**Kick-off: 90 mm DC motor with its own output shaft**

Builders of conveyors and packing machines want a drive for belts and rollers that bolts to the 90 mm gearhead faces they already machine. We will make them a round, brushed, permanent-magnet DC motor with no gearbox, 12,000 a year.

- **Rating:** 180 V DC, 180 W, 1.26 N m at 1,350 rpm, continuous, either direction, in 40 °C air. Starts need 2.5 N m. Customers' drives already have a current limit and an adjustable overload trip.
- **Mounting:** by its front face, on a frame that cools like a 250 x 250 x 6 mm aluminium plate. The frame has an 83 mm socket, 2.5 mm deep, and four M6 holes on a 104 mm circle.
- **Shaft:** 12 mm, standing 37 mm out from the face, with a flat 30 mm long and 11 mm across. Pulleys exist for it.
- **Shaft loads:** 580 N sideways at the middle of the flat, or 670 N pushing inwards, never both. Bearings must last 8,000 hours under either.
- **Room:** inside the 90 mm square of the face, leads excepted, and 215 mm behind it. One fitter holds the motor up while starting the bolts, so 4.5 kg at most.
- **Environment:** dusty halls; IP40.
- **Service:** wearing electrical parts must be changed with a screwdriver, motor in place.
- **Connection:** two flying leads that survive a 60 N pull, and an earth point for an M4 ring lug.
- **Cost:** €55 at the works.

We are a motor maker with our own lines. Two limits apply. New dies and moulds must open in a straight line, because slides and unscrewing cores are outside the tooling budget. The assembly crew are not trained to adjust a motor electrically, so it has to come together right.

The designer's answer:

**The belt pull sizes the front end**

1.26 N m at 1,350 rpm is 178 W, so the rating hangs together. Torque is easy on the metal; the 580 N sideways pull is not. It acts 22 mm in front of the mounting face. I put the front bearing's centre 13 mm behind the face and the rear one 170 mm further back. The front bearing then carries 580 × 205/170 = 700 N and the rear one 120 N.

A 6202 (15 x 35 x 11, about 7.8 kN) gives (7,800/700)³ = 1,380 million turns, or 17,000 hours. Under 670 N of thrust its equivalent load is about 860 N, which gives some 9,000 hours. A 6201 is smaller, but its bore is the shaft's own 12 mm. Its retaining ring groove would leave 11.5 mm where the moment is 17 N m: 115 MPa, against 60 MPa at the 14.3 mm groove of the 6202. The rear needs only a 6200.

The front bearing is held both ways, by a shoulder and a ring on each of its races. The rear one slides in its seat against a wave washer, so heat can lengthen the shaft freely. The inward push goes through both rings: 670 N on 16 mm² of shaft groove is 42 MPa, and on 113 mm² of flange groove 6 MPa.

The shaft is C45, turned and ground. Its weakest section is the 11.5 mm relief just outside the face: 580 N × 21 mm on 149 mm³ is 82 MPa. It reverses every turn and the relief's corners are drawn sharp, so fatigue strength isn't shown. Before release they need a radius, and this relief, the ring groove and the 14.5 mm relief behind the front bearing need a sum with their notch factors.

**Ferrite, and a tube thick enough for it**

The cost aim picks the magnets. Neodymium at about 0.6 T in the gap would halve the core's length, but the brief has length to spare, and the same flux in a shorter tube would need a thicker wall. I take two ferrite Y33 arcs of 120°, 75 mm long, with a 63 mm bore. With a 0.7 mm air gap I expect 1.6 mWb a pole.

Half of that flux returns each way round the tube. Through 5 x 85 mm of wall it would be 1.9 T, and the thinner ends relieve it to an estimated 1.65 T. A 3.5 mm wall over the same 85 mm would see 2.7 T, well past saturation. So the wall is 5 mm behind the magnets, and the ends are opened to 83 mm to save weight.

The armature has 136 sheets of 0.5 mm electrical steel with 12 slots, and 24 coils of 84 turns of 0.4 mm wire. That is 4,032 conductors, which give about 1.01 N m an ampere. Rated torque plus drag takes 1.35 A. With an estimated 26 ohms warm and 2 V lost at the brushes, 143 V is left, which is 1,350 rpm. The starting torque takes about 2.6 A.

The copper loses 1.35² × 26 = 47 W. A shaft fan and cowl would add some 30 mm to the 192 mm body, over the 215 mm limit, and would want openings in a dusty hall. So the motor is closed and cools through its flange. I estimate the winding at 137 °C, which asks for class F: aramid paper liners, glass-polyester wedges and a varnished winding.

**Holding the body together inside a 90 mm square**

Bolts outside the tube would want the square's corners, where the M6 fixings sit. The 60° gaps between the magnets are free, so two M5 through bolts run there, 34.5 mm from the axis and 1.2 mm clear of the core. At 2 N m each pulls 2 kN. The clamped tube then holds 4,000 × 0.15 × 0.044 = 26 N m by friction, ten times the starting torque. A sprung steel clip in each gap backs up the magnets' glue, and the bolt passes inside it.

Both end castings are die-cast A380. At 12,000 a year the dies pay, and all their ribs, bosses and pockets draw along the axis. Spigots, bearing seats and cross bores are machined afterwards. The tube is sawn from drawn steel, and its magnet seat is bored in one chucking with the rear register, because the air gap depends on both.

**Brushes placed by lugs and changed from outside**

A rocker ring that is turned until the motor runs equally both ways is the usual answer, but nobody on the line can set one. Instead a cast lug on each spigot enters a notch in the tube. The magnets are bonded on a jig that takes its angle from the rear notch. The lug has 0.3 mm of play at 41 mm radius, about 0.2° either way, against a commutator bar of 15°. The lugs are 3.7 and 5.7 mm across, so the tube fits one way only.

Each brush is 6 x 9 mm carbon in a brass guide, with phenolic pressed round it. The holder sits in a stepped bore of the cover, and a set screw from the rear locks it in a dimple. A slotted cap closes it flush with the 90 mm diameter. The cap's M14 x 1 thread is chased, since moulding it in the holder would need an unscrewing core. The spring has a rate of 0.25 N/mm and is 11 mm compressed, so it presses with 2.8 N when new and 1 N after 7 mm of wear.

I don't want the current to depend on how tight a fitter leaves the cap. A bronze disc under it therefore has two sprung ears that press inside the guide.

The leads are crimped to brass terminals soldered on the guides. They leave through a bought strain-relief bushing in a 12 mm hole. The red lead has to cross the cover, so a tie screwed to a cast boss keeps it about 5 mm off the commutator. The earth screw stands on a bare flat 12 mm wide, open at both ends for the lug. Commutator, magnets, bearings, seal and brushes are bought.

**Assembly**

The front bearing and its ring go in the flange, the armature is pressed through, and the shaft's ring and the seal follow. The tube is lowered over the armature on a guide, then the cover with its holders, each notch on its lug. After the bolts come brushes, springs, discs and caps from outside, which is also how they are changed.

**Check against the brief**

- **Rating, both directions:** met on paper at 1.35 A, and 2.5 N m at 2.6 A; to be tested.
- **Continuous at 40 °C:** to be tested. My estimate of 137 °C is under the 155 °C of class F.
- **Bearing life:** met for rolling fatigue, 17,000 hours sideways and 9,000 under thrust against 8,000. The grease's life at running heat has yet to be worked out.
- **Face and shaft:** met. The pilot is 83 mm and 2 mm high, for the 2.5 mm socket, and four 6.5 mm holes lie on 104 mm; the flat is as asked, and the shaft is 12 mm except for its first two millimetres outside the face, a 15 mm step and the 11.5 mm relief.
- **Room:** met, 192 mm behind the face. The bushing's head reaches 41 mm from the centre lines, inside the 45 mm half square.
- **Mass:** met. I budgeted 3.6 kg and the pieces add up to about 3.9 kg, of 4.5 allowed.
- **IP40 and the 60 N pull:** to be tested.
- **Brush change and earth point:** met; the lower cap needs access from below.
- **Straight-opening tools, no electrical setting:** tools met, with the holder's dimple drilled. The setting isn't secured: nothing in the model fixes the commutator's angle to the core, so a key or a press jig must.
- **€55:** not costed. Ferrite, die castings, stamped sheet and the bought commutator serve it.

Some weak spots remain. Both shaft loads at once would cut bearing life to about 3,000 hours. Without the cooling frame the winding would reach an estimated 164 °C at rated current, which the drive's overload trip cannot notice. That is over class F, so the motor's instructions must demand the cooling frame that the brief promises. The motor has no thermal cut-out, so against overload that trip must be set to 1.35 A. Tube and teeth have little magnetic margin, so a field calculation must confirm the 1.6 mWb. The glass-filled nylon end insulators sit against the hot coils, and their grade must be proved there or give way to a class F plastic.

design.py (build123d, millimetres) builds the pieces and their assembly, and ends with product, the parts list, where each made piece names the folder of its shop programs. Part 1 of 2:

FILE: design.py
"""Brushed permanent-magnet DC motor, 90 mm frame, 180 V, 180 W.

Stations (names that end in _Z) are measured along the motor's axis from the rear face.
"""
import functools
from math import cos, pi, radians, sin, tan

from build123d import *


# ---------------------------------------------------------------- frame
FRAME = 90
BODY_L = 192  # rear face to mounting face
AXIS_HEIGHT = FRAME / 2
CHAMFER = 0.5
STOCK = 0.5  # machining stock on the castings
DRAFT = 3  # on cores, bosses and ribs
CAST_R = 1  # inside corners of the castings
RIB_T = 2.5

# ---------------------------------------------------------------- yoke and field
COVER_L = 42
FLANGE_T = 7.5
TUBE_L = BODY_L - FLANGE_T - COVER_L
TUBE_BORE, TUBE_EDGE = 80, 0.3  # H8, skimmed with the rear register, so that the air gap stays even
TUBE_END_BORE, TUBE_END_LEAD = 83, 3  # both ends are opened up, which saves weight and leads the magnets in
TUBE_SEAT_L = 85  # the full wall, which carries the flux from pole to pole, runs on 5 past each end of the magnets
TUBE_STOP_D, TUBE_STOP_L = 79, 2  # a land of the drawn bore, which stops the magnets
REGISTER_D, REGISTER_L = 87, 4.5  # H7 at both ends of the tube
SPIGOT_D, SPIGOT_L, SPIGOT_BORE = REGISTER_D - 0.08, 4, 83.5
# A cast lug on each spigot enters a notch inside the tube. They set the brushes to neutral, and differ, so that the tube fits one way only.
REAR_NOTCH_D, FRONT_NOTCH_D, NOTCH_REACH, NOTCH_L = 4, 6, 43, 7
LUG_ANGLE, LUG_H, LUG_PLAY, LUG_DRAFT = 225, 2.5, 0.3, 2
MAGNET_BORE, MAGNET_L, MAGNET_ARC, MAGNET_EDGE = 63, 75, 120, 0.2
BOND = 0.05  # glue line under the magnets
MAGNET_LEAD_W, MAGNET_LEAD_L = 1.5, 6  # a ramp at each corner, which leads the clips in
CLIP_T, CLIP_L, CLIP_R, CLIP_LEG = 0.5, 40, 2, 6.5
CLIP_HALF_ARC = 90 - MAGNET_ARC / 2
CLIP_BACK_ARC = CLIP_HALF_ARC - 2  # the corners stand clear of the magnets, so that the legs have room to spring
CLIP_NOTCH, CLIP_PLAY = 1, 0.2  # degrees by which the magnets' edges are notched for the clips, and room at each end
LABEL_L, LABEL_ARC, LABEL_T = 60, 45, 0.1

# ---------------------------------------------------------------- through bolts
BOLT_R, BOLT_D, BOLT_PITCH, BOLT_HOLE = 34.5, 5, 0.8, 5.5
BOLT_L, BOLT_THREAD_L = 180, 20  # tightened to 2 N m, for 2 kN each
HEAD_D, HEAD_H, HEAD_SLOT, HEAD_CROSS = 9, 3.3, 1.1, 5
HEAD_ANGLES = (-52, 90)  # as tightened
WASHER_D, WASHER_BORE, WASHER_T = 9.2, 5.1, 1.2  # DIN 127 B5
LACQUER_R, LACQUER_OFFSET, LACQUER_H = 5.4, 1.4, 2
LACQUER_ANGLES = (160, 205)

# ---------------------------------------------------------------- rear cover
COVER_DRAFT, COVER_CORE_DRAFT = 0.75, 1.5
COVER_END_T, COVER_RIB_Z = 2.5, 6.5
RIM_R, POCKET_FLOOR_R = 1.2, 0.8
POCKET_W, POCKET_DEPTH, POCKET_DRAFT, POCKET_MOUTH_R = 14.5, 5, 3, 3
POCKET_WALL, POCKET_FLOOR_T = 2.8, 4
SET_R, SET_BORE, SET_BORE_DEPTH, SET_MOUTH_D = 30.5, 5, 9, 5.4
SET_D, SET_PITCH, SET_L, SET_POST_D = 4, 0.7, 6, 8.5  # tightened to 0.3 N m
REAR_BEARING = (10, 16.4, 30, 9)  # 6200: bore, inner ring, outside, width
REAR_SEAT_Z, REAR_SEAT_RELIEF_D, REAR_BOSS_D = 3, 22, 36
WAVE_D, WAVE_BORE, WAVE_T, WAVE_H, WAVES = 29.5, 24, 0.3, 1.5, 3
WAVE_PRESS = 0.1  # drawn this far into seat and bearing
REAR_BEARING_Z = REAR_SEAT_Z + WAVE_H
REAR_BOSS_Z = REAR_BEARING_Z + REAR_BEARING[3]

# ---------------------------------------------------------------- brush gear (_R: distance from the axis)
BRUSH_Z = 26
BRUSH_T, BRUSH_W, BRUSH_L, BRUSH_PLAY = 6, 9, 13, 0.1
BRUSH_NECK_D, BRUSH_NECK_L = 4.2, 3
GUIDE_WALL, GUIDE_R, GUIDE_L = 0.5, 20.5, 18.5
GUIDE_T, GUIDE_W = BRUSH_T + 2 * GUIDE_WALL, BRUSH_W + 2 * GUIDE_WALL
GUIDE_CORNER, GUIDE_PROUD = 0.8, 0.2
KEY_D, KEY_RADII = 3, (28, 34)  # cross holes that key the guide in its holder against the cap's push
HOLDER_SEAT_D, HOLDER_STEM_D, HOLDER_LEAD_IN = 19, 17, 0.3
SEAT_PLAY, STEM_PLAY = 0.1, 0.25  # the seat is turned, and the stem stays as moulded
HOLDER_R, HOLDER_STEP_R, HOLDER_DRAFT = 24, 33.8, 1
HOLDER_L = FRAME / 2 - HOLDER_R
DIMPLE_D, DIMPLE_FLOOR = 4.2, 7.6  # the set screw's tip stands 0.7 deep in it, and keeps even a slack holder from sliding out or turning
BRIDGE_R, BRIDGE_T, BRIDGE_W = 31.8, 5, 23
DISC_D, DISC_W, WING_R, DISC_T, DISC_HOLE = 10, 5.6, 2, 0.3, 1.2
EAR_W, EAR_L, EAR_LIP, EAR_R, EAR_ROOT_R = 4.5, 4, 0.9, 0.6, 0.3
EAR_ANGLE, EAR_LIP_ANGLE, EAR_SPREAD = 85, 35, 2.5  # free, each ear stands 0.2 further out: it presses on the guide with 5 N
EAR_Y = BRUSH_W / 2 - EAR_R - DISC_T - EAR_L * cos(radians(EAR_ANGLE))  # where its bend starts
BRAID_D, BRAID_COIL_R = 0.8, 1.6  # one turn inside the spring pays out as the brush wears
DISC_R = GUIDE_R + GUIDE_L
HOLDER_FLOOR = DISC_R - GUIDE_PROUD - HOLDER_R
CAP_D, CAP_PITCH, CAP_RELIEF_D, CAP_RELIEF_L = 14, 1, 14.2, 1.5
CAP_RELIEF_Z = HOLDER_FLOOR + 2 * GUIDE_PROUD
CAP_WELL_D = 12.6  # the moulded well round the guide's end, clear of the disc
CAP_R = DISC_R + DISC_T  # the cap holds the disc down on the guide's end
CAP_L = FRAME / 2 - CAP_R
CAP_NOSE_D, CAP_NOSE_L, CAP_SLOT_W, CAP_SLOT_L, CAP_SLOT_DEPTH = 12, 1.2, 1.6, 10.5, 2
SPRING_D, SPRING_WIRE, SPRING_COILS, SPRING_FREE = 5.2, 0.4, 9, 18  # 2.8 N on a new brush, 1 N after 7 mm of wear
TERMINAL_T, TERMINAL_RIM, TERMINAL_PLAY, TERMINAL_CORNER = 0.5, 2, 0.1, 1.5
TAIL_END, TAIL_W, BARREL_L, BARREL_R, BARREL_ANGLE, BARREL_LIP = 15, 3, 5, 0.9, 270, 0.6

# ---------------------------------------------------------------- leads
LEAD_D, LEAD_PITCH, LEAD_BEND = 3.4, 4, 11
CONDUCTOR_D, STRIP_L = 1.6, 6
GROMMET_ANGLE, GROMMET_Z, GROMMET_D, GROMMET_TOP_R = 135, 24, 16, 50
GROMMET_HOLE, GROMMET_PLAY, GROMMET_SEAT_D, GROMMET_SEAT_R = 12, 0.1, 17, 43.5
GROMMET_BARB_D, GROMMET_BARB_R, GROMMET_FOOT_R = 13.2, 40.6, 38.5
GROMMET_BORE, LEAD_TURN_R = 3, 36.5  # shut, it squeezes each lead by 0.4
TIE_W, TIE_T, TIE_HEAD, TIE_EYE, TIE_EYE_D, TIE_HOLE = 2.5, 1, 3.5, 9, 6.4, 3.2
TIE_X, TIE_Y, TIE_BOSS_D, TIE_BOSS_H = -26.5, -9, 7, 22  # where it holds the red lead, between commutator and bolt
TIE_Z = TIE_BOSS_H + TIE_T + LEAD_D / 2
TIE_SCREW_D, TIE_SCREW_PITCH, TIE_SCREW_L, TIE_SCREW_HEAD = 3, 0.5, 8, (5.6, 2.4)  # ISO 7045
TIE_TAP_L, TIE_DRILL_L = 8.5, 10
EARTH_ANGLE, EARTH_Z, EARTH_D, EARTH_PITCH, EARTH_L = LUG_ANGLE, 13, 4, 0.7, 8  # terminal for an M4 ring lug (DIN 46234)
EARTH_SEAT_R, EARTH_SEAT_W = 43, 12  # a bare flat across the wall, open at both ends for the lug's barrel
EARTH_BOSS_D, EARTH_BOSS_H = 20, 21
EARTH_HEAD_D, EARTH_HEAD_H, EARTH_WASHER_BORE, EARTH_WASHER_T = 8, 3.1, 4.3, 0.5  # ISO 7045 and DIN 6797

# ---------------------------------------------------------------- front flange, to the 90 mm gearhead face
FLANGE_CORNER, FLANGE_DRAFT = 8, 2
FLANGE_EDGE = 0.4  # breaks the edges that a hand meets: cast on the mounting side, milled on the back
FIXING_PCD, FIXING_D = 104, 6.5  # for M6 bolts
PILOT_D, PILOT_H, PILOT_BORE = 83, 2, 75
DISH, WEB_T, NOSE_D = 2, 3, 40
FRONT_BEARING = (15, 21.4, 35, 11)  # 6202
FRONT_SEAT, FRONT_RELIEF_D, FRONT_RELIEF_L = 7.5, 30, 1.5  # behind the mounting face
FRONT_BOSS_D, FRONT_BOSS_L = 42, 23
SEAL_D, SEAL_L, SEAL_STOP_D = 25, 5, 23
BORE_RING_D, BORE_RING_T, BORE_RING_B = 37, 1.5, 3.4  # DIN 472, 35 x 1.5
SHAFT_RING_D, SHAFT_RING_T, SHAFT_RING_B = 14.3, 1, 2.2  # DIN 471, 15 x 1
RING_PLAY = 0.1
BALL_SHARE = 0.27  # of the difference between a bearing's diameters
BOLT_BOSS_D, BOLT_BOSS_L, BOLT_TAP_L, BOLT_DRILL_L = 10, 17, 10.2, 11.6
FLANGE_RIBS, FLANGE_RIB_H, FLANGE_FILLET = 6, 5, 0.6
BOLT_RIB_T, BOLT_RIB_H, BOLT_TIE_W = 4, 10, 6
FRONT_BEARING_Z = BODY_L - FRONT_SEAT - FRONT_BEARING[3]

# ---------------------------------------------------------------- armature
AIR_GAP = 0.7
CORE_D = MAGNET_BORE - 2 * AIR_GAP
CORE_Z, SHEETS, SHEET_T = 75, 136, 0.5
CORE_L = SHEETS * SHEET_T
MIDDLE_Z = CORE_Z + CORE_L / 2
INTERLOCKS, INTERLOCK_R, INTERLOCK_D, INTERLOCK_H, INTERLOCK_PRESS = 3, 11.5, 2, 0.25, 0.02  # half-shears, with as many index holes between them
INTERLOCK_ANGLE = 180 / INTERLOCKS
SLOTS, TOOTH_W, SLOT_ROOT, SLOT_TOP, SLOT_MOUTH, SLOT_CORNER = 12, 3.4, 15, 28.8, 2.4, 0.5
SLOT_HALF_ANGLE = 180 / SLOTS
SLOT_ROOT_R = SLOT_ROOT * sin(radians(SLOT_HALF_ANGLE)) - TOOTH_W / 2
INSULATOR_T, INSULATOR_D, INSULATOR_HUB_D, INSULATOR_L, INSULATOR_DRAFT = 1.5, 61, 20.6, 18, 0.6
PEG_L, PEG_PLAY, RECESS_D, RECESS_DEPTH = 1.5, 0.1, 2.4, 0.5  # on the insulators' backs
# The wedge is a channel whose legs lap the liner's, and both stand 2 proud of the insulators: 3.5 of creepage from wire to core.
LINER_T, LINER_PROUD, WEDGE_T, WEDGE_H, WEDGE_CORNER, WEDGE_PLAY = 0.25, 2, 0.5, 4, 0.7, 0.1
LINER_TOP, WEDGE_FOOT = SLOT_TOP - SLOT_CORNER - 0.1, SLOT_TOP - WEDGE_H
SLOT_Z, SLOT_L = CORE_Z - INSULATOR_T - LINER_PROUD, CORE_L + 2 * (INSULATOR_T + LINER_PROUD)
COIL_SPAN, COIL_D, COIL_R, COIL_RISE, COIL_TAIL_D = 5, 7, 17, 13, 0.9  # slots spanned, and the bundles at each end
BARS, COMMUTATOR_D, COMMUTATOR_L, COMMUTATOR_Z = 24, 38, 20, 18
BAR_DEPTH, BAR_GAP, UNDERCUT = 3, 0.6, 0.8
TANG_W, TANG_T, TANG_L = 1.8, 0.8, 3
PUTTY_D, PUTTY_R = 9, 20

SHAFT_D, SHAFT_OUT, FLAT_L, FLAT_ACROSS = 12, 37, 30, 11
COMMUTATOR_SEAT_D, LEAD_IN_D, CORE_SEAT_D, CORE_STOP_D, COLLAR_D = 14.5, 15.8, 16, 18, 20
SHOULDER_EDGE = 0.15  # leaves the bearings their abutments: 14.2 for the 6200, and over 19.2 for the 6202
CORE_PRESS, JOURNAL_PRESS = 0.03, 0.005  # on a knurl; k5
RELIEF_W, RELIEF_DEPTH, CENTRE_D = 1, 0.25, 3
SHAFT_L = BODY_L + SHAFT_OUT - REAR_BEARING_Z
# Diameter and far end of each step, from the shaft's rear end, and the chamfer where it begins.
SHAFT_STEPS = [(d, z - REAR_BEARING_Z, edge) for d, z, edge in (
    (REAR_BEARING[0] + JOURNAL_PRESS, REAR_BOSS_Z, CHAMFER),
    (COMMUTATOR_SEAT_D, COMMUTATOR_Z + COMMUTATOR_L, SHOULDER_EDGE),
    (LEAD_IN_D, CORE_Z - INSULATOR_T, SHOULDER_EDGE),
    (CORE_SEAT_D, CORE_Z + CORE_L, CHAMFER),
    (CORE_STOP_D, CORE_Z + CORE_L + INSULATOR_L + CHAMFER, SHOULDER_EDGE),
    (COLLAR_D, FRONT_BEARING_Z, CHAMFER),
    (FRONT_BEARING[0] + JOURNAL_PRESS, BODY_L + 1, SHOULDER_EDGE),
    (SHAFT_D, BODY_L + SHAFT_OUT, CHAMFER))]
SHAFT_GROOVE = BODY_L - FRONT_SEAT - REAR_BEARING_Z

# ---------------------------------------------------------------- ratings
# Lap winding of class F, 24 coils of 84 turns of 0.4 wire (0.46 over the enamel), 336 wires in a slot.
# Warm, the motor gives 1.01 N m an ampere, and takes 1.35 A at its rated torque and speed.
# The rating is continuous in 40 C air, and needs the flange on a 250 x 250 x 6 aluminium plate or a frame that cools as well:
# the case then runs at about 90 C and the winding at 137 C.
VOLTS, WATTS, RATED_RPM, RATED_NM, PEAK_NM = 180, 180, 1350, 1.26, 2.5

UP = (Align.CENTER, Align.CENTER, Align.MIN)
DOWN = (Align.CENTER, Align.CENTER, Align.MAX)


def slope(angle):
    return tan(radians(angle))


def polar(r, angle, z=0):
    return Vector(r * cos(radians(angle)), r * sin(radians(angle)), z)


def half_section(*points):
    """A closed (radius, z) outline, ready to revolve about Z."""
    with BuildSketch(Plane.XZ) as section:
        Polygon(*points, align=None)
    return section.sketch


def level(edges, z):
    """The edges that lie wholly at height z."""
    return [e for e in edges if all(abs((e @ t).Z - z) < 1e-4 for t in (0, 0.3, 0.6, 1))]


def cover_radius(z):
    return FRAME / 2 - (COVER_L - z) * slope(COVER_DRAFT)


def cover_room_radius(z):
    return SPIGOT_BORE / 2 - (COVER_L + SPIGOT_L - z) * slope(COVER_CORE_DRAFT)


def off_axis(edge):
    return Vector((edge @ 0.5).X, (edge @ 0.5).Y).length


def inside_corners(part):
    """The sharp edges of a part at which its faces meet in a hollow."""
    found, sides = [], {}
    for face in part.faces():
        for edge in face.edges():
            sides.setdefault(edge, []).append(face)
    for edge, faces in sides.items():
        if len(faces) == 2:
            a, b = (f.normal_at(edge @ 0.5) for f in faces)
            if a.dot(b) < 0.99 and part.is_inside(edge @ 0.5 + (a - b).normalized() * 0.05):
                found.append(edge)
    return found


def radial(angle, z):
    """A plane on the motor's axis whose normal points outward at that angle, and whose Y points to the rear."""
    return Plane(origin=(0, 0, z), x_dir=polar(1, angle - 90), z_dir=polar(1, angle))


def notch_centre(d, z=0):
    return polar(NOTCH_REACH - d / 2, LUG_ANGLE, z)


# ================================================================ castings
def spigot_lead(mouth, way):
    """The cast lead-in at a spigot's end, which points along Z by way."""
    stock = STOCK - (SPIGOT_L - 2 * CHAMFER) * slope(DRAFT)
    return (SPIGOT_D / 2 + stock, mouth - way * (CHAMFER + stock)), (SPIGOT_D / 2 - CHAMFER, mouth)


def lug(notch_d):
    """The tip that stands on a spigot's end."""
    r = (notch_d - LUG_PLAY) / 2
    with BuildPart() as tip:
        Cone(r, r - LUG_H * slope(LUG_DRAFT), LUG_H, align=UP)
        chamfer(level(tip.edges(), LUG_H), CHAMFER)
    return tip.part


def tapped_hole(d, pitch, thread_l, drill_l):
    """A blind, countersunk hole along +Z."""
    tap_drill = d - pitch
    with BuildPart() as hole:
        Cylinder(d / 2, thread_l, align=UP)
        Cylinder(tap_drill / 2, drill_l, align=UP)
        Cone(d / 2 + CHAMFER, 0, d / 2 + CHAMFER, align=UP)
        with Locations((0, 0, drill_l)):
            Cone(tap_drill / 2, 0, tap_drill / 2 / slope(59), align=UP)
    return hole.part


@functools.cache
def cover_casting():
    """The rear cover as it leaves the die; the parting lies on the shoulder."""
    parting, mouth = COVER_L + STOCK, COVER_L + SPIGOT_L
    spigot, seat = SPIGOT_D / 2 + STOCK, REAR_BEARING[2] / 2 - STOCK / 2
    bump_top, post_top = POCKET_DEPTH + POCKET_FLOOR_T, BRUSH_Z - HOLDER_STEM_D / 2 - 0.5
    boss_h = REAR_BOSS_Z - COVER_END_T

    with BuildPart() as skin:
        revolve(half_section((0, 0), (cover_radius(0), 0), (cover_radius(parting), parting), (spigot, parting),
                             *spigot_lead(mouth, 1), (0, mouth)), Axis.Z)
        # Bolt pockets, open at the rim
        with BuildSketch(Plane.XY.offset(POCKET_DEPTH)):
            with PolarLocations(BOLT_R + FRAME / 4, 2):
                SlotCenterToCenter(FRAME / 2, POCKET_W)
        extrude(amount=-2 * POCKET_DEPTH, taper=-POCKET_DRAFT, mode=Mode.SUBTRACT)
        fillet([e for e in skin.edges() if 1 < (e @ 0.5).Z < POCKET_DEPTH - 1 and off_axis(e) > cover_radius(0)], POCKET_MOUTH_R)
        fillet(level(skin.edges(), 0), RIM_R)
        fillet(level(skin.edges(), POCKET_DEPTH), POCKET_FLOOR_R)

    with BuildPart() as inside:
        # Wall, end wall and bearing boss
        revolve(half_section((0, -FRAME), (2 * FRAME, -FRAME), (2 * FRAME, mouth + 1), (cover_room_radius(mouth + 1), mouth + 1),
                             (cover_room_radius(COVER_END_T), COVER_END_T), (REAR_BOSS_D / 2 + boss_h * slope(DRAFT), COVER_END_T),
                             (REAR_BOSS_D / 2, REAR_BOSS_Z), (0, REAR_BOSS_Z)), Axis.Z)
        # Backs of the bolt pockets
        with BuildSketch(Plane.XY.offset(bump_top)):
            with PolarLocations(BOLT_R + FRAME / 4, 2):
                SlotCenterToCenter(FRAME / 2, POCKET_W + 2 * POCKET_WALL)
        extrude(amount=-bump_top, taper=-DRAFT)
        # Bridges that carry the brush holders' stems, each with a post for its set screw
        lean = slope(COVER_CORE_DRAFT)
        shoulder = polar(BRIDGE_W / 2, -COVER_CORE_DRAFT)
        with BuildPart(mode=Mode.PRIVATE) as bridge:
            with BuildSketch(radial(90, BRUSH_Z)):
                Circle(BRIDGE_W / 2)
                foot = shoulder.X + BRUSH_Z * lean
                Polygon(shoulder, (foot, BRUSH_Z), (-foot, BRUSH_Z), (-shoulder.X, shoulder.Y), align=None)
            extrude(amount=FRAME / 2, dir=(0, 1, 0))
            for side in (1, -1):
                split(bisect_by=Plane(origin=(0, BRIDGE_R - side * BRIDGE_T / 2, BRUSH_Z), z_dir=(0, side, -lean)))
            with BuildSketch(Plane.XY.offset(post_top)):
                with Locations((0, SET_R)):
                    Circle(SET_POST_D / 2)
            post = extrude(amount=-post_top, taper=-DRAFT, mode=Mode.PRIVATE)
            add(split(post, Plane.ZX.offset(BRIDGE_R), Keep.BOTTOM, mode=Mode.PRIVATE))
        with PolarLocations(0, 2):
            add(bridge.part)
        # Boss for the earth screw
        with BuildSketch(Plane.XY.offset(EARTH_BOSS_H)):
            with Locations(polar(EARTH_SEAT_R + EARTH_WASHER_T - EARTH_L + EARTH_BOSS_D / 2, EARTH_ANGLE)):
                Circle(EARTH_BOSS_D / 2)
        extrude(amount=-EARTH_BOSS_H, taper=-DRAFT)
        # Post that carries the lug, from that boss up the wall
        post_h, post_r = mouth + 2 - EARTH_BOSS_H, REAR_NOTCH_D / 2
        with Locations(Location(notch_centre(REAR_NOTCH_D, mouth + 1), LUG_ANGLE)):
            Cone(post_r + post_h * slope(LUG_DRAFT), post_r, post_h, align=DOWN)
        # Boss for the cable tie's screw
        with BuildSketch(Plane.XY.offset(TIE_BOSS_H)):
            with Locations((TIE_X - TIE_EYE - FRAME / 8, TIE_Y)):
                SlotCenterToCenter(FRAME / 4, TIE_BOSS_D)
        extrude(amount=-TIE_BOSS_H, taper=-LUG_DRAFT)
        # Ribs from the bearing boss to pockets, bridges and wall
        with BuildSketch(Plane.XY.offset(COVER_RIB_Z)):
            with PolarLocations(FRAME / 4, 4):
                Rectangle(FRAME / 2, RIB_T)
        extrude(amount=-COVER_RIB_Z, taper=-DRAFT)
        fillet(inside_corners(inside.part), CAST_R)

    with BuildPart() as casting:
        add(skin.part)
        add(inside.part, mode=Mode.INTERSECT)
        with Locations(notch_centre(REAR_NOTCH_D, mouth)):
            add(lug(REAR_NOTCH_D))
        # Cored bearing seat, with a relief under the inner ring
        floor = REAR_SEAT_Z + STOCK
        revolve(half_section((0, COVER_END_T), (REAR_SEAT_RELIEF_D / 2 - 1, COVER_END_T), (REAR_SEAT_RELIEF_D / 2, floor),
                             (seat - boss_h * slope(DRAFT) - CAST_R, floor), (seat - boss_h * slope(DRAFT) + 0.05, floor + CAST_R),
                             (seat, REAR_BOSS_Z), (0, REAR_BOSS_Z)), Axis.Z, mode=Mode.SUBTRACT)
    return casting.part


def make_rear_cover():
    end, seat = COVER_L + SPIGOT_L, REAR_BEARING[2] / 2
    with BuildPart() as cover:
        add(cover_casting())
        # Turned spigot and shoulder
        revolve(half_section((FRAME, COVER_L), (SPIGOT_D / 2, COVER_L), (SPIGOT_D / 2, end), (FRAME, end)), Axis.Z, mode=Mode.SUBTRACT)
        # Bearing seat, 30 H7
        revolve(half_section((0, REAR_SEAT_Z), (seat, REAR_SEAT_Z), (seat, REAR_BOSS_Z - CHAMFER), (seat + 2 * CHAMFER, REAR_BOSS_Z + CHAMFER),
                             (0, REAR_BOSS_Z + CHAMFER)), Axis.Z, mode=Mode.SUBTRACT)
        # Stepped bores for the brush holders
        for angle in (90, 270):
            with Locations(radial(angle, BRUSH_Z).offset(HOLDER_STEP_R)):
                Cylinder(HOLDER_SEAT_D / 2, HOLDER_L, align=UP, mode=Mode.SUBTRACT)
                Cylinder(HOLDER_STEM_D / 2, HOLDER_STEP_R - HOLDER_R, align=DOWN, mode=Mode.SUBTRACT)
        # Set screw holes and bolt holes
        with PolarLocations(SET_R, 2, start_angle=90):
            Cylinder(SET_D / 2, BRUSH_Z, align=UP, mode=Mode.SUBTRACT)
            Cylinder(SET_BORE / 2, SET_BORE_DEPTH, align=UP, mode=Mode.SUBTRACT)
            Cone(SET_MOUTH_D / 2, 0, SET_MOUTH_D / 2, align=UP, mode=Mode.SUBTRACT)
            with Locations((0, 0, SET_BORE_DEPTH)):
                Cone(SET_BORE / 2, 0, SET_BORE / 2 / slope(59), align=UP, mode=Mode.SUBTRACT)
        with PolarLocations(BOLT_R, 2):
            Cylinder(BOLT_HOLE / 2, 2 * POCKET_DEPTH, align=UP, mode=Mode.SUBTRACT)
        # The grommet's seat and hole
        with Locations(radial(GROMMET_ANGLE, GROMMET_Z).offset(GROMMET_SEAT_R)):
            Cylinder(GROMMET_SEAT_D / 2, GROMMET_TOP_R - GROMMET_SEAT_R, align=UP, mode=Mode.SUBTRACT)
            Cylinder(GROMMET_HOLE / 2, GROMMET_SEAT_R - GROMMET_FOOT_R, align=DOWN, mode=Mode.SUBTRACT)
        # The earth screw's flat and thread
        with Locations(radial(EARTH_ANGLE, EARTH_Z).offset(EARTH_SEAT_R)):
            Box(FRAME / 2, EARTH_SEAT_W, EARTH_L, align=UP, mode=Mode.SUBTRACT)
            Cylinder(EARTH_D / 2, EARTH_L + 1, align=DOWN, mode=Mode.SUBTRACT)
        # Blind M3 hole for the cable tie's screw
        with Locations(Plane((TIE_X - TIE_EYE, TIE_Y, TIE_BOSS_H), z_dir=(0, 0, -1))):
            add(tapped_hole(TIE_SCREW_D, TIE_SCREW_PITCH, TIE_TAP_L, TIE_DRILL_L), mode=Mode.SUBTRACT)
    return cover.part


@functools.cache
def flange_casting():
    """The front flange as it leaves the die; its mounting face is z = 0, and the parting lies on its back."""
    parting, mouth, web = -FLANGE_T - STOCK, -FLANGE_T - SPIGOT_L, -DISH - WEB_T
    spigot, pilot, lean = SPIGOT_D / 2 + STOCK, PILOT_D / 2 + STOCK, slope(2 * DRAFT)
    seat, stop, edge = FRONT_BEARING[2] / 2 - STOCK / 2, SEAL_STOP_D / 2 - STOCK, STOCK + FLANGE_EDGE
    with BuildPart() as casting:
        with BuildSketch(Plane.XY.offset(parting)):
            RectangleRounded(FRAME, FRAME, FLANGE_CORNER)
            Circle(PILOT_D / 2 - 1, mode=Mode.SUBTRACT)
        extrude(amount=FLANGE_T + 2 * STOCK, taper=FLANGE_DRAFT)
        chamfer(casting.faces().sort_by(Axis.Z)[-1].outer_wire().edges(), edge)
        # Pilot ring, dished web and spigot
        revolve(half_section((0, STOCK), (NOSE_D / 2 - edge, STOCK), (NOSE_D / 2, -FLANGE_EDGE), (NOSE_D / 2 + DISH * lean, -DISH),
                             (PILOT_BORE / 2 - 2 * DISH * lean, -DISH), (PILOT_BORE / 2, PILOT_H - FLANGE_EDGE),
                             (PILOT_BORE / 2 + edge, PILOT_H + STOCK), (pilot - PILOT_H * lean, PILOT_H + STOCK), (pilot, STOCK),
                             (spigot, parting), *spigot_lead(mouth, -1), (SPIGOT_BORE / 2, mouth),
                             (SPIGOT_BORE / 2 - (web - mouth) * slope(DRAFT), web), (0, web)), Axis.Z)
        revolve(half_section((0, mouth), (SPIGOT_BORE / 2, mouth), (SPIGOT_BORE / 2 - (web - mouth) * slope(DRAFT), web), (0, web)), Axis.Z, mode=Mode.SUBTRACT)
        # Bearing boss
        with BuildSketch(Plane.XY.offset(-FRONT_BOSS_L)):
            Circle(FRONT_BOSS_D / 2)
        extrude(amount=FRONT_BOSS_L + web, taper=-FLANGE_DRAFT)
        # Bolt bosses
        with BuildSketch(Plane.XY.offset(-BOLT_BOSS_L)):
            with PolarLocations(BOLT_R, 2):
                Circle(BOLT_BOSS_D / 2)
        extrude(amount=BOLT_BOSS_L + web, taper=-FLANGE_DRAFT)
        # Ribs, and wide ties from the bolt bosses to the spigot
        inner, outer = FRONT_BOSS_D / 2 - 1, SPIGOT_BORE / 2 + 0.3
        with BuildSketch(Plane.XY.offset(web - FLANGE_RIB_H)):
            with PolarLocations((inner + outer) / 2, FLANGE_RIBS):
                Rectangle(outer - inner, RIB_T)
            with PolarLocations((BOLT_R + outer) / 2, 2):
                Rectangle(outer - BOLT_R, BOLT_TIE_W)
        extrude(amount=FLANGE_RIB_H, taper=-DRAFT)
        # Deep ribs, which pass the bolts' pull to the bearing boss
        with BuildSketch(Plane.XY.offset(web - BOLT_RIB_H)):
            Rectangle(2 * BOLT_R, BOLT_RIB_T)
        extrude(amount=BOLT_RIB_H, taper=-DRAFT)
        # Post inside the spigot, and the lug on it
        with BuildSketch(Plane.XY.offset(mouth)):
            with Locations(notch_centre(FRONT_NOTCH_D)):
                Circle((FRONT_NOTCH_D - LUG_PLAY) / 2)
        extrude(amount=web - mouth, taper=-DRAFT)
        fillet(inside_corners(casting.part), FLANGE_FILLET)
        with Locations(Plane(notch_centre(FRONT_NOTCH_D, mouth), z_dir=(0, 0, -1))):
            add(lug(FRONT_NOTCH_D))
        # Cored bores, which meet at the seal's stop
        relief, floor = FRONT_RELIEF_D / 2 - STOCK, -FRONT_SEAT - STOCK
        revolve(half_section((0, -FRONT_BOSS_L), (seat, -FRONT_BOSS_L), (seat - (FRONT_BOSS_L + floor) * slope(2.5), floor),
                             (relief, floor), (relief - FRONT_RELIEF_L * lean, floor + FRONT_RELIEF_L),
                             (stop + 0.2, floor + FRONT_RELIEF_L), (stop, -SEAL_L), (SEAL_D / 2 - 2 * STOCK, -SEAL_L + STOCK),
                             (SEAL_D / 2 - STOCK, STOCK), (0, STOCK)), Axis.Z, mode=Mode.SUBTRACT)
    return casting.part


def make_front_flange():
    end, seat, c = -FLANGE_T - SPIGOT_L, FRONT_BEARING[2] / 2, CHAMFER
    groove = -FRONT_SEAT - FRONT_BEARING[3]
    with BuildPart() as flange:
        add(flange_casting())
        # Mounting face, pilot (83, 0/-0.03) and nose
        between = (NOSE_D + PILOT_BORE) / 4
        revolve(half_section((FRAME, 0), (PILOT_D / 2, 0), (PILOT_D / 2, PILOT_H - c), (PILOT_D / 2 - c, PILOT_H), (between, PILOT_H),
                             (between, 0), (0, 0), (0, 2 * PILOT_H), (FRAME, 2 * PILOT_H)), Axis.Z, mode=Mode.SUBTRACT)
        # Back face and spigot
        revolve(half_section((FRAME, -FLANGE_T), (SPIGOT_D / 2, -FLANGE_T), (SPIGOT_D / 2, end), (FRAME, end)), Axis.Z, mode=Mode.SUBTRACT)
        chamfer([e for e in level(flange.edges(), -FLANGE_T) if off_axis(e) > REGISTER_D / 2], FLANGE_EDGE)
        # Bearing seat (35 H7) with its ring groove, relief, and seal bore (25 H8)
        revolve(half_section((0, -FRONT_BOSS_L), (seat + c, -FRONT_BOSS_L), (seat, c - FRONT_BOSS_L),
                             (seat, groove - BORE_RING_T - RING_PLAY), (BORE_RING_D / 2, groove - BORE_RING_T - RING_PLAY),
                             (BORE_RING_D / 2, groove), (seat, groove), (seat, -FRONT_SEAT), (FRONT_RELIEF_D / 2, -FRONT_SEAT),
                             (FRONT_RELIEF_D / 2, FRONT_RELIEF_L - FRONT_SEAT), (SEAL_STOP_D / 2, FRONT_RELIEF_L - FRONT_SEAT),
                             (SEAL_STOP_D / 2, -SEAL_L), (SEAL_D / 2, -SEAL_L), (SEAL_D / 2, -c), (SEAL_D / 2 + c, 0), (0, 0)),
                Axis.Z, mode=Mode.SUBTRACT)
        # Fixing holes, broken at both mouths
        with PolarLocations(FIXING_PCD / 2, 4, start_angle=45):
            Cylinder(FIXING_D / 2, 3 * FLANGE_T, mode=Mode.SUBTRACT)
            with Locations(Plane.YX, Plane.XY.offset(-FLANGE_T)):
                Cone(FIXING_D / 2 + FLANGE_EDGE, 0, FIXING_D / 2 + FLANGE_EDGE, align=UP, mode=Mode.SUBTRACT)
        # Blind M5 holes for the through bolts
        with Locations((0, 0, -BOLT_BOSS_L)), PolarLocations(BOLT_R, 2):
            add(tapped_hole(BOLT_D, BOLT_PITCH, BOLT_TAP_L, BOLT_DRILL_L), mode=Mode.SUBTRACT)
    return flange.part


# ================================================================ yoke and field
def make_yoke_tube():
    c, lip, middle = CHAMFER, TUBE_EDGE, MIDDLE_Z - COVER_L
    end = [(TUBE_END_BORE / 2, REGISTER_L + c), (TUBE_END_BORE / 2 + c, REGISTER_L), (REGISTER_D / 2, REGISTER_L), (REGISTER_D / 2, lip),
           (REGISTER_D / 2 + lip, 0), (FRAME / 2 - lip, 0), (FRAME / 2, lip)]
    with BuildPart() as tube:
        revolve(half_section(*end, *((r, TUBE_L - z) for r, z in reversed(end))), Axis.Z)
        # The magnets' seat, with a lead-in at each end
        start, stop = middle - TUBE_SEAT_L / 2, middle + TUBE_SEAT_L / 2
        revolve(half_section((TUBE_END_BORE / 2, start - TUBE_END_LEAD), (TUBE_BORE / 2, start), (TUBE_BORE / 2, stop),
                             (TUBE_END_BORE / 2, stop + TUBE_END_LEAD)), Axis.Z)
        # The magnets' stop
        with BuildSketch(Plane.XY.offset(middle + MAGNET_L / 2)):
            Circle(REGISTER_D / 2)
            Circle(TUBE_STOP_D / 2, mode=Mode.SUBTRACT)
        extrude(amount=TUBE_STOP_L)
        # Notches for the lugs
        for d, z in ((REAR_NOTCH_D, 0), (FRONT_NOTCH_D, TUBE_L)):
            with Locations(notch_centre(d, z)):
                Cylinder(d / 2, 2 * NOTCH_L, mode=Mode.SUBTRACT)
    return tube.part


def make_magnet():
    with BuildPart() as magnet:
        with BuildSketch(Plane.XZ) as section:
            with Locations((MAGNET_BORE / 2, 0)):
                Rectangle((TUBE_BORE - MAGNET_BORE) / 2 - BOND, MAGNET_L, align=Align.MIN)
            chamfer(section.vertices(), MAGNET_EDGE)
        revolve(section.sketch.rotate(Axis.Z, -MAGNET_ARC / 2), Axis.Z, MAGNET_ARC)
        # Notches in both edges, which seat the clips
        start = (MAGNET_L - CLIP_L) / 2 - CLIP_PLAY
        notch = half_section((1, start), (FRAME, start), (FRAME, MAGNET_L - start), (1, MAGNET_L - start))
        for angle in (MAGNET_ARC / 2 - CLIP_NOTCH, -MAGNET_ARC / 2 - CLIP_NOTCH):
            revolve(notch.rotate(Axis.Z, angle), Axis.Z, 2 * CLIP_NOTCH, mode=Mode.SUBTRACT)
        # Ramps at both ends of both edges
        for angle in (MAGNET_ARC / 2, -MAGNET_ARC / 2):
            with BuildSketch(radial(angle, MAGNET_L / 2)) as ramps:
                with PolarLocations(MAGNET_L / 2, 2, start_angle=90):
                    Polygon((0, -MAGNET_LEAD_W), (0, MAGNET_LEAD_W), (-MAGNET_LEAD_L, 0), align=None)
            extrude(ramps.sketch, FRAME / 2, dir=polar(1, angle), mode=Mode.SUBTRACT)
    return magnet.part


def clip_corners():
    """Tip, corner and ridge on the outer face of one half of a magnet clip."""
    return polar(TUBE_BORE / 2 - CLIP_LEG, CLIP_HALF_ARC + CLIP_NOTCH), polar(TUBE_BORE / 2, CLIP_BACK_ARC), polar(TUBE_BORE / 2, 0)


def make_magnet_clip():
    """A sprung channel: the tips of its splayed legs push the magnets apart, and a through bolt passes inside it."""
    tip, corner, ridge = clip_corners()
    with BuildPart() as clip:
        with BuildSketch():
            with BuildLine():
                FilletPolyline(tip, corner, ridge, (corner.X, -corner.Y), (tip.X, -tip.Y), radius=CLIP_R + CLIP_T)
                offset(amount=CLIP_T, side=Side.RIGHT)
            make_face()
        extrude(amount=CLIP_L, dir=(0, 0, 1))
    return clip.part


def make_rating_label():
    with BuildPart() as label:
        r = FRAME / 2
        section = half_section((r, 0), (r + LABEL_T, 0), (r + LABEL_T, LABEL_L), (r, LABEL_L))
        revolve(section.rotate(Axis.Z, -LABEL_ARC / 2), Axis.Z, LABEL_ARC)
    return label.part


# ================================================================ armature
def make_shaft():
    """Both journals and the output end (12, 0/-0.02) are ground."""
    # The knurls under core and commutator are drawn smooth
    c = CHAMFER
    outline, last = [(0, 0)], (0, 0)
    for d, z, edge in SHAFT_STEPS:
        last_d, start = last
        if d > last_d:
            lead = min(edge, (d - last_d) / 2)
            outline += [(d / 2 - lead, start), (d / 2, start + edge)]
        else:
            outline[-1:] = [(last_d / 2, start - edge), (last_d / 2 - edge, start), (d / 2, start)]
        outline.append((d / 2, z))
        last = d, z
    outline[-1:] = [(SHAFT_D / 2, SHAFT_L - c), (SHAFT_D / 2 - c, SHAFT_L), (0, SHAFT_L)]
    with BuildPart() as shaft:
        revolve(half_section(*(p for p, q in zip(outline, outline[1:] + outline[:1]) if Vector(p) != Vector(q))), Axis.Z)
        # Reliefs at the shoulders, and the retaining ring's groove
        for d, z, width in shaft_grooves():
            with BuildSketch(Plane.XY.offset(z)):
                Circle(COLLAR_D)
                Circle(d / 2, mode=Mode.SUBTRACT)
            extrude(amount=width, mode=Mode.SUBTRACT)
        # Centre holes
        depth = CENTRE_D / 2 / slope(30)
        for end in (Plane.XY, Plane.YX.offset(-SHAFT_L)):
            with Locations(end):
                Cone(CENTRE_D / 2, 0, depth, align=UP, mode=Mode.SUBTRACT)
        # Drive flat
        with Locations((0, SHAFT_D / 2 - FLAT_ACROSS, SHAFT_L)):
            Box(SHAFT_D, SHAFT_D, FLAT_L, align=(Align.CENTER, Align.MAX, Align.MAX), mode=Mode.SUBTRACT)
    return shaft.part


def shaft_grooves():
    """Root diameter, start and width of each groove in the shaft."""
    rear, _, _, core, _, collar, front, output = SHAFT_STEPS
    return [*((d - 2 * RELIEF_DEPTH, z - RELIEF_W, RELIEF_W) for d, z, _ in (rear, core)), (front[0] - 2 * RELIEF_DEPTH, collar[1], RELIEF_W),
            (SHAFT_RING_D, SHAFT_GROOVE, SHAFT_RING_T + RING_PLAY), (output[0] - 2 * RELIEF_DEPTH, front[1], RELIEF_W)]


def slot_half_width(x, inset=0.0):
    """Of a slot that lies along X, between teeth with parallel flanks."""
    return x * slope(SLOT_HALF_ANGLE) - (TOOTH_W / 2 + inset) / cos(radians(SLOT_HALF_ANGLE))


def slot_outline(top, inset=0.0, corner=0.0):
    """A round-bottomed slot up to top, drawn in from root and flanks by inset, with that radius at its shoulders."""
    r = SLOT_ROOT_R - inset
    foot = Vector(SLOT_ROOT, 0) + polar(r, 90 + SLOT_HALF_ANGLE)
    half = slot_half_width(top, inset)
    with BuildSketch() as slot:
        with BuildLine():
            Polyline(foot, (top, half), (top, -half), (foot.X, -foot.Y))
            ThreePointArc((foot.X, -foot.Y), (SLOT_ROOT - r, 0), foot)
        make_face()
        if corner:
            fillet(slot.vertices().group_by(Axis.X)[-1], corner)
    return slot.sketch


def slotted_disc(d, bore):
    with BuildSketch() as slot:
        add(slot_outline(SLOT_TOP, corner=SLOT_CORNER))
        with Locations((CORE_D / 2, 0)):
            Rectangle(2 * (CORE_D / 2 - SLOT_TOP + 1), SLOT_MOUTH)
    with BuildSketch() as disc:
        Circle(d / 2)
        Circle(bore / 2, mode=Mode.SUBTRACT)
        with PolarLocations(0, SLOTS, start_angle=SLOT_HALF_ANGLE):
            add(slot.sketch, mode=Mode.SUBTRACT)
    return disc.sketch


def make_lamination():
    with BuildPart() as lamination:
        extrude(slotted_disc(CORE_D, CORE_SEAT_D - CORE_PRESS), SHEET_T, dir=(0, 0, 1))
        # Index holes, which clock the end insulators
        with PolarLocations(INTERLOCK_R, INTERLOCKS):
            Cylinder(INTERLOCK_D / 2, SHEET_T, align=UP, mode=Mode.SUBTRACT)
        # Interlocks: the die presses each sheet's pegs into the pits of the one before, and delivers a pack
        with PolarLocations(INTERLOCK_R, INTERLOCKS, start_angle=INTERLOCK_ANGLE):
            Cylinder((INTERLOCK_D + INTERLOCK_PRESS) / 2, SHEET_T + INTERLOCK_H, align=UP)
            Cylinder(INTERLOCK_D / 2, INTERLOCK_H, align=UP, mode=Mode.SUBTRACT)
    return lamination.part


def make_end_insulator():
    bore, draft = CORE_STOP_D + 0.1, INSULATOR_L * slope(INSULATOR_DRAFT)
    with BuildPart() as insulator:
        extrude(slotted_disc(INSULATOR_D, INSULATOR_HUB_D), INSULATOR_T, dir=(0, 0, 1))
        # Hub, which keeps the coil ends off the shaft
        hub = INSULATOR_HUB_D / 2
        revolve(half_section((bore / 2 + draft, 0), (hub + 1, 0), (hub + 1, INSULATOR_T), (hub + draft, INSULATOR_T),
                             (hub, INSULATOR_L), (bore / 2, INSULATOR_L)), Axis.Z)
        fillet([e for e in level(insulator.edges(), INSULATOR_T) if off_axis(e) < hub + 0.5], CAST_R / 2)
        # Pegs for the core's index holes, and recesses over its interlocks
        with PolarLocations(INTERLOCK_R, INTERLOCKS):
            Cylinder((INTERLOCK_D - PEG_PLAY) / 2, PEG_L, align=DOWN)
        chamfer(level(insulator.edges(), -PEG_L), 0.3)
        with PolarLocations(INTERLOCK_R, INTERLOCKS, start_angle=INTERLOCK_ANGLE):
            Cylinder(RECESS_D / 2, RECESS_DEPTH, align=UP, mode=Mode.SUBTRACT)
    return insulator.part


def make_slot_liner():
    with BuildPart() as liner:
        with BuildSketch():
            add(slot_outline(SLOT_TOP))
            add(slot_outline(SLOT_TOP + 1, LINER_T), mode=Mode.SUBTRACT)
            # Square ends to both legs
            for side in (1, -1):
                with Locations(Location((LINER_TOP, side * slot_half_width(LINER_TOP, LINER_T)), side * SLOT_HALF_ANGLE)):
                    Rectangle(TOOTH_W, TOOTH_W, align=(Align.MIN, Align.CENTER), mode=Mode.SUBTRACT)
        extrude(amount=SLOT_L, dir=(0, 0, 1))
    return liner.part


def make_slot_wedge():
    """A channel that roofs the slot under the tooth tips, and reaches down inside the liner."""
    with BuildPart() as wedge:
        with BuildSketch():
            for inset, mode in ((0, Mode.ADD), (WEDGE_T, Mode.SUBTRACT)):
                add(slot_outline(SLOT_TOP - inset, LINER_T + inset, WEDGE_CORNER - inset), mode=mode)
            split(bisect_by=Plane.YZ.offset(WEDGE_FOOT))
        extrude(amount=SLOT_L, dir=(0, 0, 1))
    return wedge.part


@functools.cache
def make_winding():
    # The coils as varnished bundles, not wire by wire
    outer, hub = WEDGE_FOOT - WEDGE_PLAY, INSULATOR_HUB_D / 2 + INSULATOR_L * slope(INSULATOR_DRAFT)
    span = COIL_SPAN * 360 / SLOTS
    with BuildPart() as bundle:
        with BuildLine() as path:
            ThreePointArc(polar(outer - COIL_D / 2, 0, -1), polar(COIL_R + 1, span / 2, COIL_RISE), polar(COIL_R + 2, span, -1))
        with BuildSketch(Plane(path.line @ 0, z_dir=path.line % 0)):
            Circle(COIL_D / 2)
        sweep()
    with BuildPart() as head:
        revolve(half_section((hub, 0), (outer - 1, 0), (outer - 2, COIL_RISE - 4), (COIL_R, COIL_RISE), (hub, COIL_RISE - 1)), Axis.Z)
        for k in range(SLOTS):
            add(bundle.part.rotate(Axis.Z, SLOT_HALF_ANGLE + k * 360 / SLOTS))
        split(bisect_by=Plane.XY)
    with BuildPart() as winding:
        with BuildSketch():
            with PolarLocations(0, SLOTS, start_angle=SLOT_HALF_ANGLE):
                add(slot_outline(outer, LINER_T))
                add(slot_outline(SLOT_TOP - WEDGE_T - WEDGE_PLAY, LINER_T + WEDGE_T))
        extrude(amount=SLOT_L, dir=(0, 0, 1))
        with Locations(Pos(0, 0, SLOT_L), Rot(180, 0, 0)):
            add(head.part)
        # Coil tails, which are fused under the commutator's tangs
        r, tang = COMMUTATOR_D / 2 + COIL_TAIL_D / 2, COMMUTATOR_Z + COMMUTATOR_L - SLOT_Z - TANG_T
        with BuildPart(mode=Mode.PRIVATE) as tail:
            start, end = polar(r, 0, tang + 1.6 * TANG_T), polar(COIL_R - 4, 360 / SLOTS, 2 - COIL_RISE)
            with BuildSketch(Plane(start, z_dir=end - start)):
                Circle(COIL_TAIL_D / 2 - 0.05)
            extrude(amount=(end - start).length)
            # The turn round the tang
            with BuildSketch(Plane.YZ.offset(COMMUTATOR_D / 2)):
                with Locations((0, tang + TANG_T / 2)):
                    RectangleRounded(TANG_W + 2 * COIL_TAIL_D, TANG_T + 3 * COIL_TAIL_D, COIL_TAIL_D)
                    Rectangle(TANG_W, TANG_T, mode=Mode.SUBTRACT)
            extrude(amount=COIL_TAIL_D)
        with PolarLocations(0, BARS):
            add(tail.part)
    return winding.part


def make_balance_putty():
    """A dab on the front coil ends, in the winding's coordinates."""
    with BuildPart() as putty:
        with Locations((PUTTY_R, 0, SLOT_L + COIL_RISE + 1)):
            Sphere(PUTTY_D / 2)
        add(make_winding(), mode=Mode.SUBTRACT)
    return putty.solids().sort_by(SortBy.VOLUME)[-1]

def make_commutator_bar():
    r = COMMUTATOR_D / 2
    with BuildPart() as bar:
        section = half_section((r - BAR_DEPTH, 0), (r - CHAMFER, 0), (r, CHAMFER), (r, COMMUTATOR_L), (r - BAR_DEPTH, COMMUTATOR_L))
        arc = 360 / BARS - BAR_GAP / r * 180 / pi
        revolve(section.rotate(Axis.Z, -arc / 2), Axis.Z, arc)
        # Hook tang
        top, out = COMMUTATOR_L, r + COIL_TAIL_D + TANG_T
        extrude(half_section((r - 1, top), (out, top), (out, top - TANG_L), (out - TANG_T, top - TANG_L),
                             (out - TANG_T, top - TANG_T), (r - 1, top - TANG_T)), TANG_W / 2, both=True)
    return bar.part


def make_commutator_hub():
    with BuildPart() as hub:
        Cylinder(COMMUTATOR_D / 2 - UNDERCUT, COMMUTATOR_L, align=UP)
        Cylinder(COMMUTATOR_SEAT_D / 2, COMMUTATOR_L, align=UP, mode=Mode.SUBTRACT)
        chamfer([e for e in hub.edges().filter_by(GeomType.CIRCLE) if e.radius < COMMUTATOR_SEAT_D], 0.3)
        bar = make_commutator_bar()
        with PolarLocations(0, BARS):
            add(bar, mode=Mode.SUBTRACT)
    return hub.part


# ================================================================ bearings and their fittings
def ring(bore, d, width, edge=0.3):
    with BuildPart() as part:
        Cylinder(d / 2, width, align=UP)
        Cylinder(bore / 2, width, align=UP, mode=Mode.SUBTRACT)
        chamfer(part.edges().filter_by(GeomType.CIRCLE), edge)
    return part.part


def ball_track(bore, d, width, play=0.0):
    with BuildPart() as track:
        with Locations((0, 0, width / 2)):
            Torus((bore + d) / 4, (d - bore) * BALL_SHARE / 2 + play)
    return track.part


def inner_ring(bore, inner, d, width):
    with BuildPart() as part:
        add(ring(bore, inner, width))
        add(ball_track(bore, d, width, 0.01), mode=Mode.SUBTRACT)
    return part.part


def outer_ring(bore, inner, d, width):
    # With both shields, and the balls and their cage as one track
    shield = d - (inner - bore)
    with BuildPart() as part:
        add(ring(inner + 0.5, d, width))
        add(ball_track(bore, d, width))
        with Locations(Plane.XY, Plane.YX.offset(-width)):
            Cylinder(shield / 2, 0.4, align=UP, mode=Mode.SUBTRACT)
    return part.part


def make_front_inner_ring():
    return inner_ring(*FRONT_BEARING)


def make_front_outer_ring():
    return outer_ring(*FRONT_BEARING)


def make_rear_inner_ring():
    return inner_ring(*REAR_BEARING)


def make_rear_outer_ring():
    return outer_ring(*REAR_BEARING)


def retaining_ring(groove_d, t, b, way, lug, gap):
    """An open ring with two eyes; way is 1 on a shaft and -1 in a bore."""
    r = groove_d / 2
    with BuildPart() as part:
        with BuildSketch():
            Circle(max(r, r + way * b))
            Circle(min(r, r + way * b), mode=Mode.SUBTRACT)
            eyes = [polar(r + way * (lug / 2 + 0.1), side * gap) for side in (1, -1)]
            with Locations(*eyes):
                Circle(lug / 2)
            reach = polar(FRAME, gap)
            with BuildSketch(mode=Mode.PRIVATE) as opening:
                Polygon((0, 0), (reach.X, -reach.Y), (reach.X, reach.Y), align=None)
                with Locations(*eyes):
                    Circle(lug / 2, mode=Mode.SUBTRACT)
            add(opening.sketch, mode=Mode.SUBTRACT)
            with Locations(*eyes):
                Circle(lug / 4, mode=Mode.SUBTRACT)
        extrude(amount=t, dir=(0, 0, 1))
    return part.part


def make_bore_ring():
    return retaining_ring(BORE_RING_D, BORE_RING_T, BORE_RING_B, -1, 5, 25)


def make_shaft_ring():
    return retaining_ring(SHAFT_RING_D, SHAFT_RING_T, SHAFT_RING_B, 1, 3.4, 16)


def make_wave_washer():
    rise, count = WAVE_H + 2 * WAVE_PRESS - WAVE_T, 12 * WAVES
    rims = [Spline(*(polar(d / 2, k * 360 / count, rise / 2 * (1 - cos(2 * pi * WAVES * k / count))) for k in range(count)), periodic=True)
            for d in (WAVE_BORE, WAVE_D)]
    with BuildPart() as washer:
        add(Solid.extrude(Face.make_surface_from_curves(*(rim.edge() for rim in rims)), (0, 0, WAVE_T)))
    return washer.part


def make_shaft_seal():
    r, lip = SEAL_D / 2, FRONT_BEARING[0] / 2
    with BuildPart() as seal:
        revolve(half_section((r - 1.2, 0), (r - 0.3, 0), (r, 0.6), (r, SEAL_L - 0.3), (r - 0.3, SEAL_L), (lip + 0.8, SEAL_L),
                             (lip + 0.8, SEAL_L - 1.5), (lip - 0.1, 1.2), (lip + 0.6, 0.5), (lip + 1.8, 0.5), (lip + 1.8, SEAL_L - 1.3),
                             (r - 1.2, SEAL_L - 1.3)), Axis.Z)
    return seal.part


# ================================================================ brush gear (z points away from the motor's axis, y to the rear)
def make_brush_guide():
    with BuildPart() as guide:
        with BuildSketch():
            RectangleRounded(GUIDE_T, GUIDE_W, GUIDE_CORNER)
            RectangleRounded(BRUSH_T, BRUSH_W, GUIDE_CORNER - GUIDE_WALL, mode=Mode.SUBTRACT)
        extrude(amount=GUIDE_L)
        with Locations(*((0, 0, r - GUIDE_R) for r in KEY_RADII)):
            Cylinder(KEY_D / 2, 2 * GUIDE_T, rotation=(0, 90, 0), mode=Mode.SUBTRACT)
    return guide.part


def holder_stem():
    """The moulded stem of a brush holder."""
    length, r = HOLDER_STEP_R - HOLDER_R, (HOLDER_STEM_D - STEM_PLAY) / 2
    with BuildPart() as stem:
        Cone(r - length * slope(HOLDER_DRAFT), r, length, align=UP)
        chamfer(level(stem.edges(), 0), CHAMFER)
    return stem.part


def make_brush_holder():
    step, r, c = HOLDER_STEP_R - HOLDER_R, (HOLDER_SEAT_D - SEAT_PLAY) / 2, CHAMFER
    with BuildPart() as holder:
        add(holder_stem())
        # Seat, and the cap's thread with its relief
        revolve(half_section((0, step), (r - HOLDER_LEAD_IN, step), (r, step + HOLDER_LEAD_IN), (r, HOLDER_L - c), (r - c, HOLDER_L), (CAP_D / 2, HOLDER_L),
                             (CAP_D / 2, CAP_RELIEF_Z + CAP_RELIEF_L), (CAP_RELIEF_D / 2, CAP_RELIEF_Z + CAP_RELIEF_L), (CAP_RELIEF_D / 2, CAP_RELIEF_Z),
                             (CAP_WELL_D / 2, CAP_RELIEF_Z), (CAP_WELL_D / 2, HOLDER_FLOOR), (0, HOLDER_FLOOR)), Axis.Z)
        with BuildSketch():
            RectangleRounded(GUIDE_T, GUIDE_W, GUIDE_CORNER)
        extrude(amount=HOLDER_L, mode=Mode.SUBTRACT)
        # Studs, where the resin fills the guide's cross holes
        with Locations(*((side * (BRUSH_T + GUIDE_WALL) / 2, 0, r - HOLDER_R) for r in KEY_RADII for side in (1, -1))):
            Cylinder(KEY_D / 2, GUIDE_WALL, rotation=(0, 90, 0))
        # Dimple for the set screw
        with Locations(Plane((0, DIMPLE_FLOOR, SET_R - HOLDER_R), z_dir=(0, 1, 0))):
            Cylinder(DIMPLE_D / 2, SET_L, align=UP, mode=Mode.SUBTRACT)
    return holder.part


def make_brush():
    with BuildPart() as brush:
        with BuildSketch(Plane.XY.offset(-1)) as section:
            Rectangle(BRUSH_T - BRUSH_PLAY, BRUSH_W - BRUSH_PLAY)
            chamfer(section.vertices(), CHAMFER)
        extrude(amount=BRUSH_L + 1)
        with Locations((0, 0, BRUSH_L)):
            Cylinder(BRUSH_NECK_D / 2, BRUSH_NECK_L, align=UP)
        # Face, bedded to the commutator
        with Locations((0, 0, -COMMUTATOR_D / 2)):
            Cylinder(COMMUTATOR_D / 2, 2 * BRUSH_W, rotation=(90, 0, 0), mode=Mode.SUBTRACT)
    return brush.part


SPRING_R = COMMUTATOR_D / 2 + BRUSH_L
SPRING_L = DISC_R - SPRING_R


def make_brush_spring():
    with BuildPart() as spring:
        Cylinder(SPRING_D / 2, SPRING_L, align=UP)
        Cylinder(SPRING_D / 2 - SPRING_WIRE, SPRING_L, align=UP, mode=Mode.SUBTRACT)
    return spring.part


def make_contact_disc():
    """Two sprung ears enter the guide: they carry the current whether the cap is tight or not, centre the disc and keep it from turning."""
    with BuildPart() as disc:
        with BuildSketch() as plate:
            RectangleRounded(DISC_D, DISC_W, WING_R)
            Rectangle(EAR_W, 2 * EAR_Y)
            Circle(DISC_HOLE / 2, mode=Mode.SUBTRACT)
            fillet([v for v in plate.vertices() if abs(v.X) < EAR_W / 2 + 0.01 and abs(abs(v.Y) - DISC_W / 2) < 0.01], EAR_ROOT_R)
        extrude(amount=DISC_T)
        with BuildSketch(Plane.YZ):
            with BuildLine():
                root = JernArc((EAR_Y, DISC_T), (1, 0), EAR_R + DISC_T, -EAR_ANGLE)
                leg = PolarLine(root @ 1, EAR_L, -EAR_ANGLE)
                knee = JernArc(leg @ 1, leg % 1, EAR_R + DISC_T, -EAR_LIP_ANGLE)
                PolarLine(knee @ 1, EAR_LIP, -EAR_ANGLE - EAR_LIP_ANGLE)
                offset(amount=DISC_T, side=Side.RIGHT)
            make_face()
            mirror(about=Plane.YZ)
        extrude(amount=EAR_W / 2, both=True)
    return disc.part


def cap_slot():
    with BuildPart() as slot:
        with BuildSketch(Plane.XY.offset(CAP_L - CAP_SLOT_DEPTH)):
            SlotOverall(CAP_SLOT_L, CAP_SLOT_W)
        extrude(amount=2 * CAP_SLOT_DEPTH, taper=-DRAFT)
    return slot.part


def make_brush_cap():
    r, c = CAP_D / 2, CHAMFER
    with BuildPart() as cap:
        revolve(half_section((0, 0), (CAP_NOSE_D / 2, 0), (CAP_NOSE_D / 2, CAP_NOSE_L), (r, CAP_NOSE_L), (r, CAP_L - c),
                             (r - c, CAP_L), (0, CAP_L)), Axis.Z)
        add(cap_slot(), mode=Mode.SUBTRACT)
    return cap.part


def make_lead_terminal():
    """A window that goes on the guide's nose, and a tail with a crimp barrel."""
    with BuildPart() as terminal:
        with BuildSketch():
            RectangleRounded(GUIDE_T + 2 * TERMINAL_RIM, GUIDE_W + 2 * TERMINAL_RIM, TERMINAL_CORNER)
            Rectangle(TAIL_END, TAIL_W, align=Align.MAX)
            RectangleRounded(GUIDE_T + TERMINAL_PLAY, GUIDE_W + TERMINAL_PLAY, GUIDE_CORNER, mode=Mode.SUBTRACT)
        extrude(amount=TERMINAL_T)
        with BuildSketch(Plane.XZ) as wing:
            with Locations((-TAIL_END, 0)):
                Rectangle(BARREL_L, TERMINAL_T, align=Align.MIN)
        revolve(wing.sketch, Axis((0, 0, TERMINAL_T + BARREL_R), (1, 0, 0)), BARREL_ANGLE)
        with Locations((-TAIL_END, -BARREL_R, TERMINAL_T + BARREL_R)):
            Box(BARREL_L, TERMINAL_T, BARREL_LIP, align=(Align.MIN, Align.MAX, Align.MAX))
    return terminal.part


# ================================================================ leads
def make_grommet():
    """A strain-relief bushing, which clamps both leads against pull and push and locks in the wall; its origin lies on the motor's axis."""
    # Its two halves, which pliers squeeze shut on the leads as it goes in, are drawn as one
    neck = (GROMMET_HOLE - GROMMET_PLAY) / 2
    with BuildPart() as grommet:
        revolve(half_section((0, GROMMET_FOOT_R), (neck - CHAMFER, GROMMET_FOOT_R), (GROMMET_BARB_D / 2, GROMMET_BARB_R - CHAMFER),
                             (GROMMET_BARB_D / 2, GROMMET_BARB_R), (neck, GROMMET_BARB_R), (neck, GROMMET_SEAT_R), (GROMMET_D / 2, GROMMET_SEAT_R),
                             (GROMMET_D / 2, GROMMET_TOP_R), (0, GROMMET_TOP_R)), Axis.Z)
        fillet(level(grommet.edges(), GROMMET_TOP_R), RIM_R)
        with GridLocations(0, LEAD_PITCH, 1, 2):
            Cylinder(GROMMET_BORE / 2, FRAME, align=UP, mode=Mode.SUBTRACT)
    return grommet.part


def make_cable_tie():
    """Its loop lies about Z, and its head has an eye for a screw."""
    r = LEAD_D / 2 + TIE_T
    with BuildPart() as tie:
        Cylinder(r, TIE_W)
        with Locations((-LEAD_D / 2 - CHAMFER, r, 0)):
            Box(TIE_HEAD, TIE_HEAD, TIE_HEAD, align=(Align.MAX, Align.MAX, Align.CENTER))
        with BuildSketch(Plane.XZ.offset(-r)):
            Rectangle(TIE_EYE, TIE_W, align=(Align.MAX, Align.CENTER))
            with Locations((-TIE_EYE, 0)):
                Circle(TIE_EYE_D / 2)
                Circle(TIE_HOLE / 2, mode=Mode.SUBTRACT)
        extrude(amount=TIE_T)
        Cylinder(LEAD_D / 2, TIE_HEAD, mode=Mode.SUBTRACT)
    return tie.part
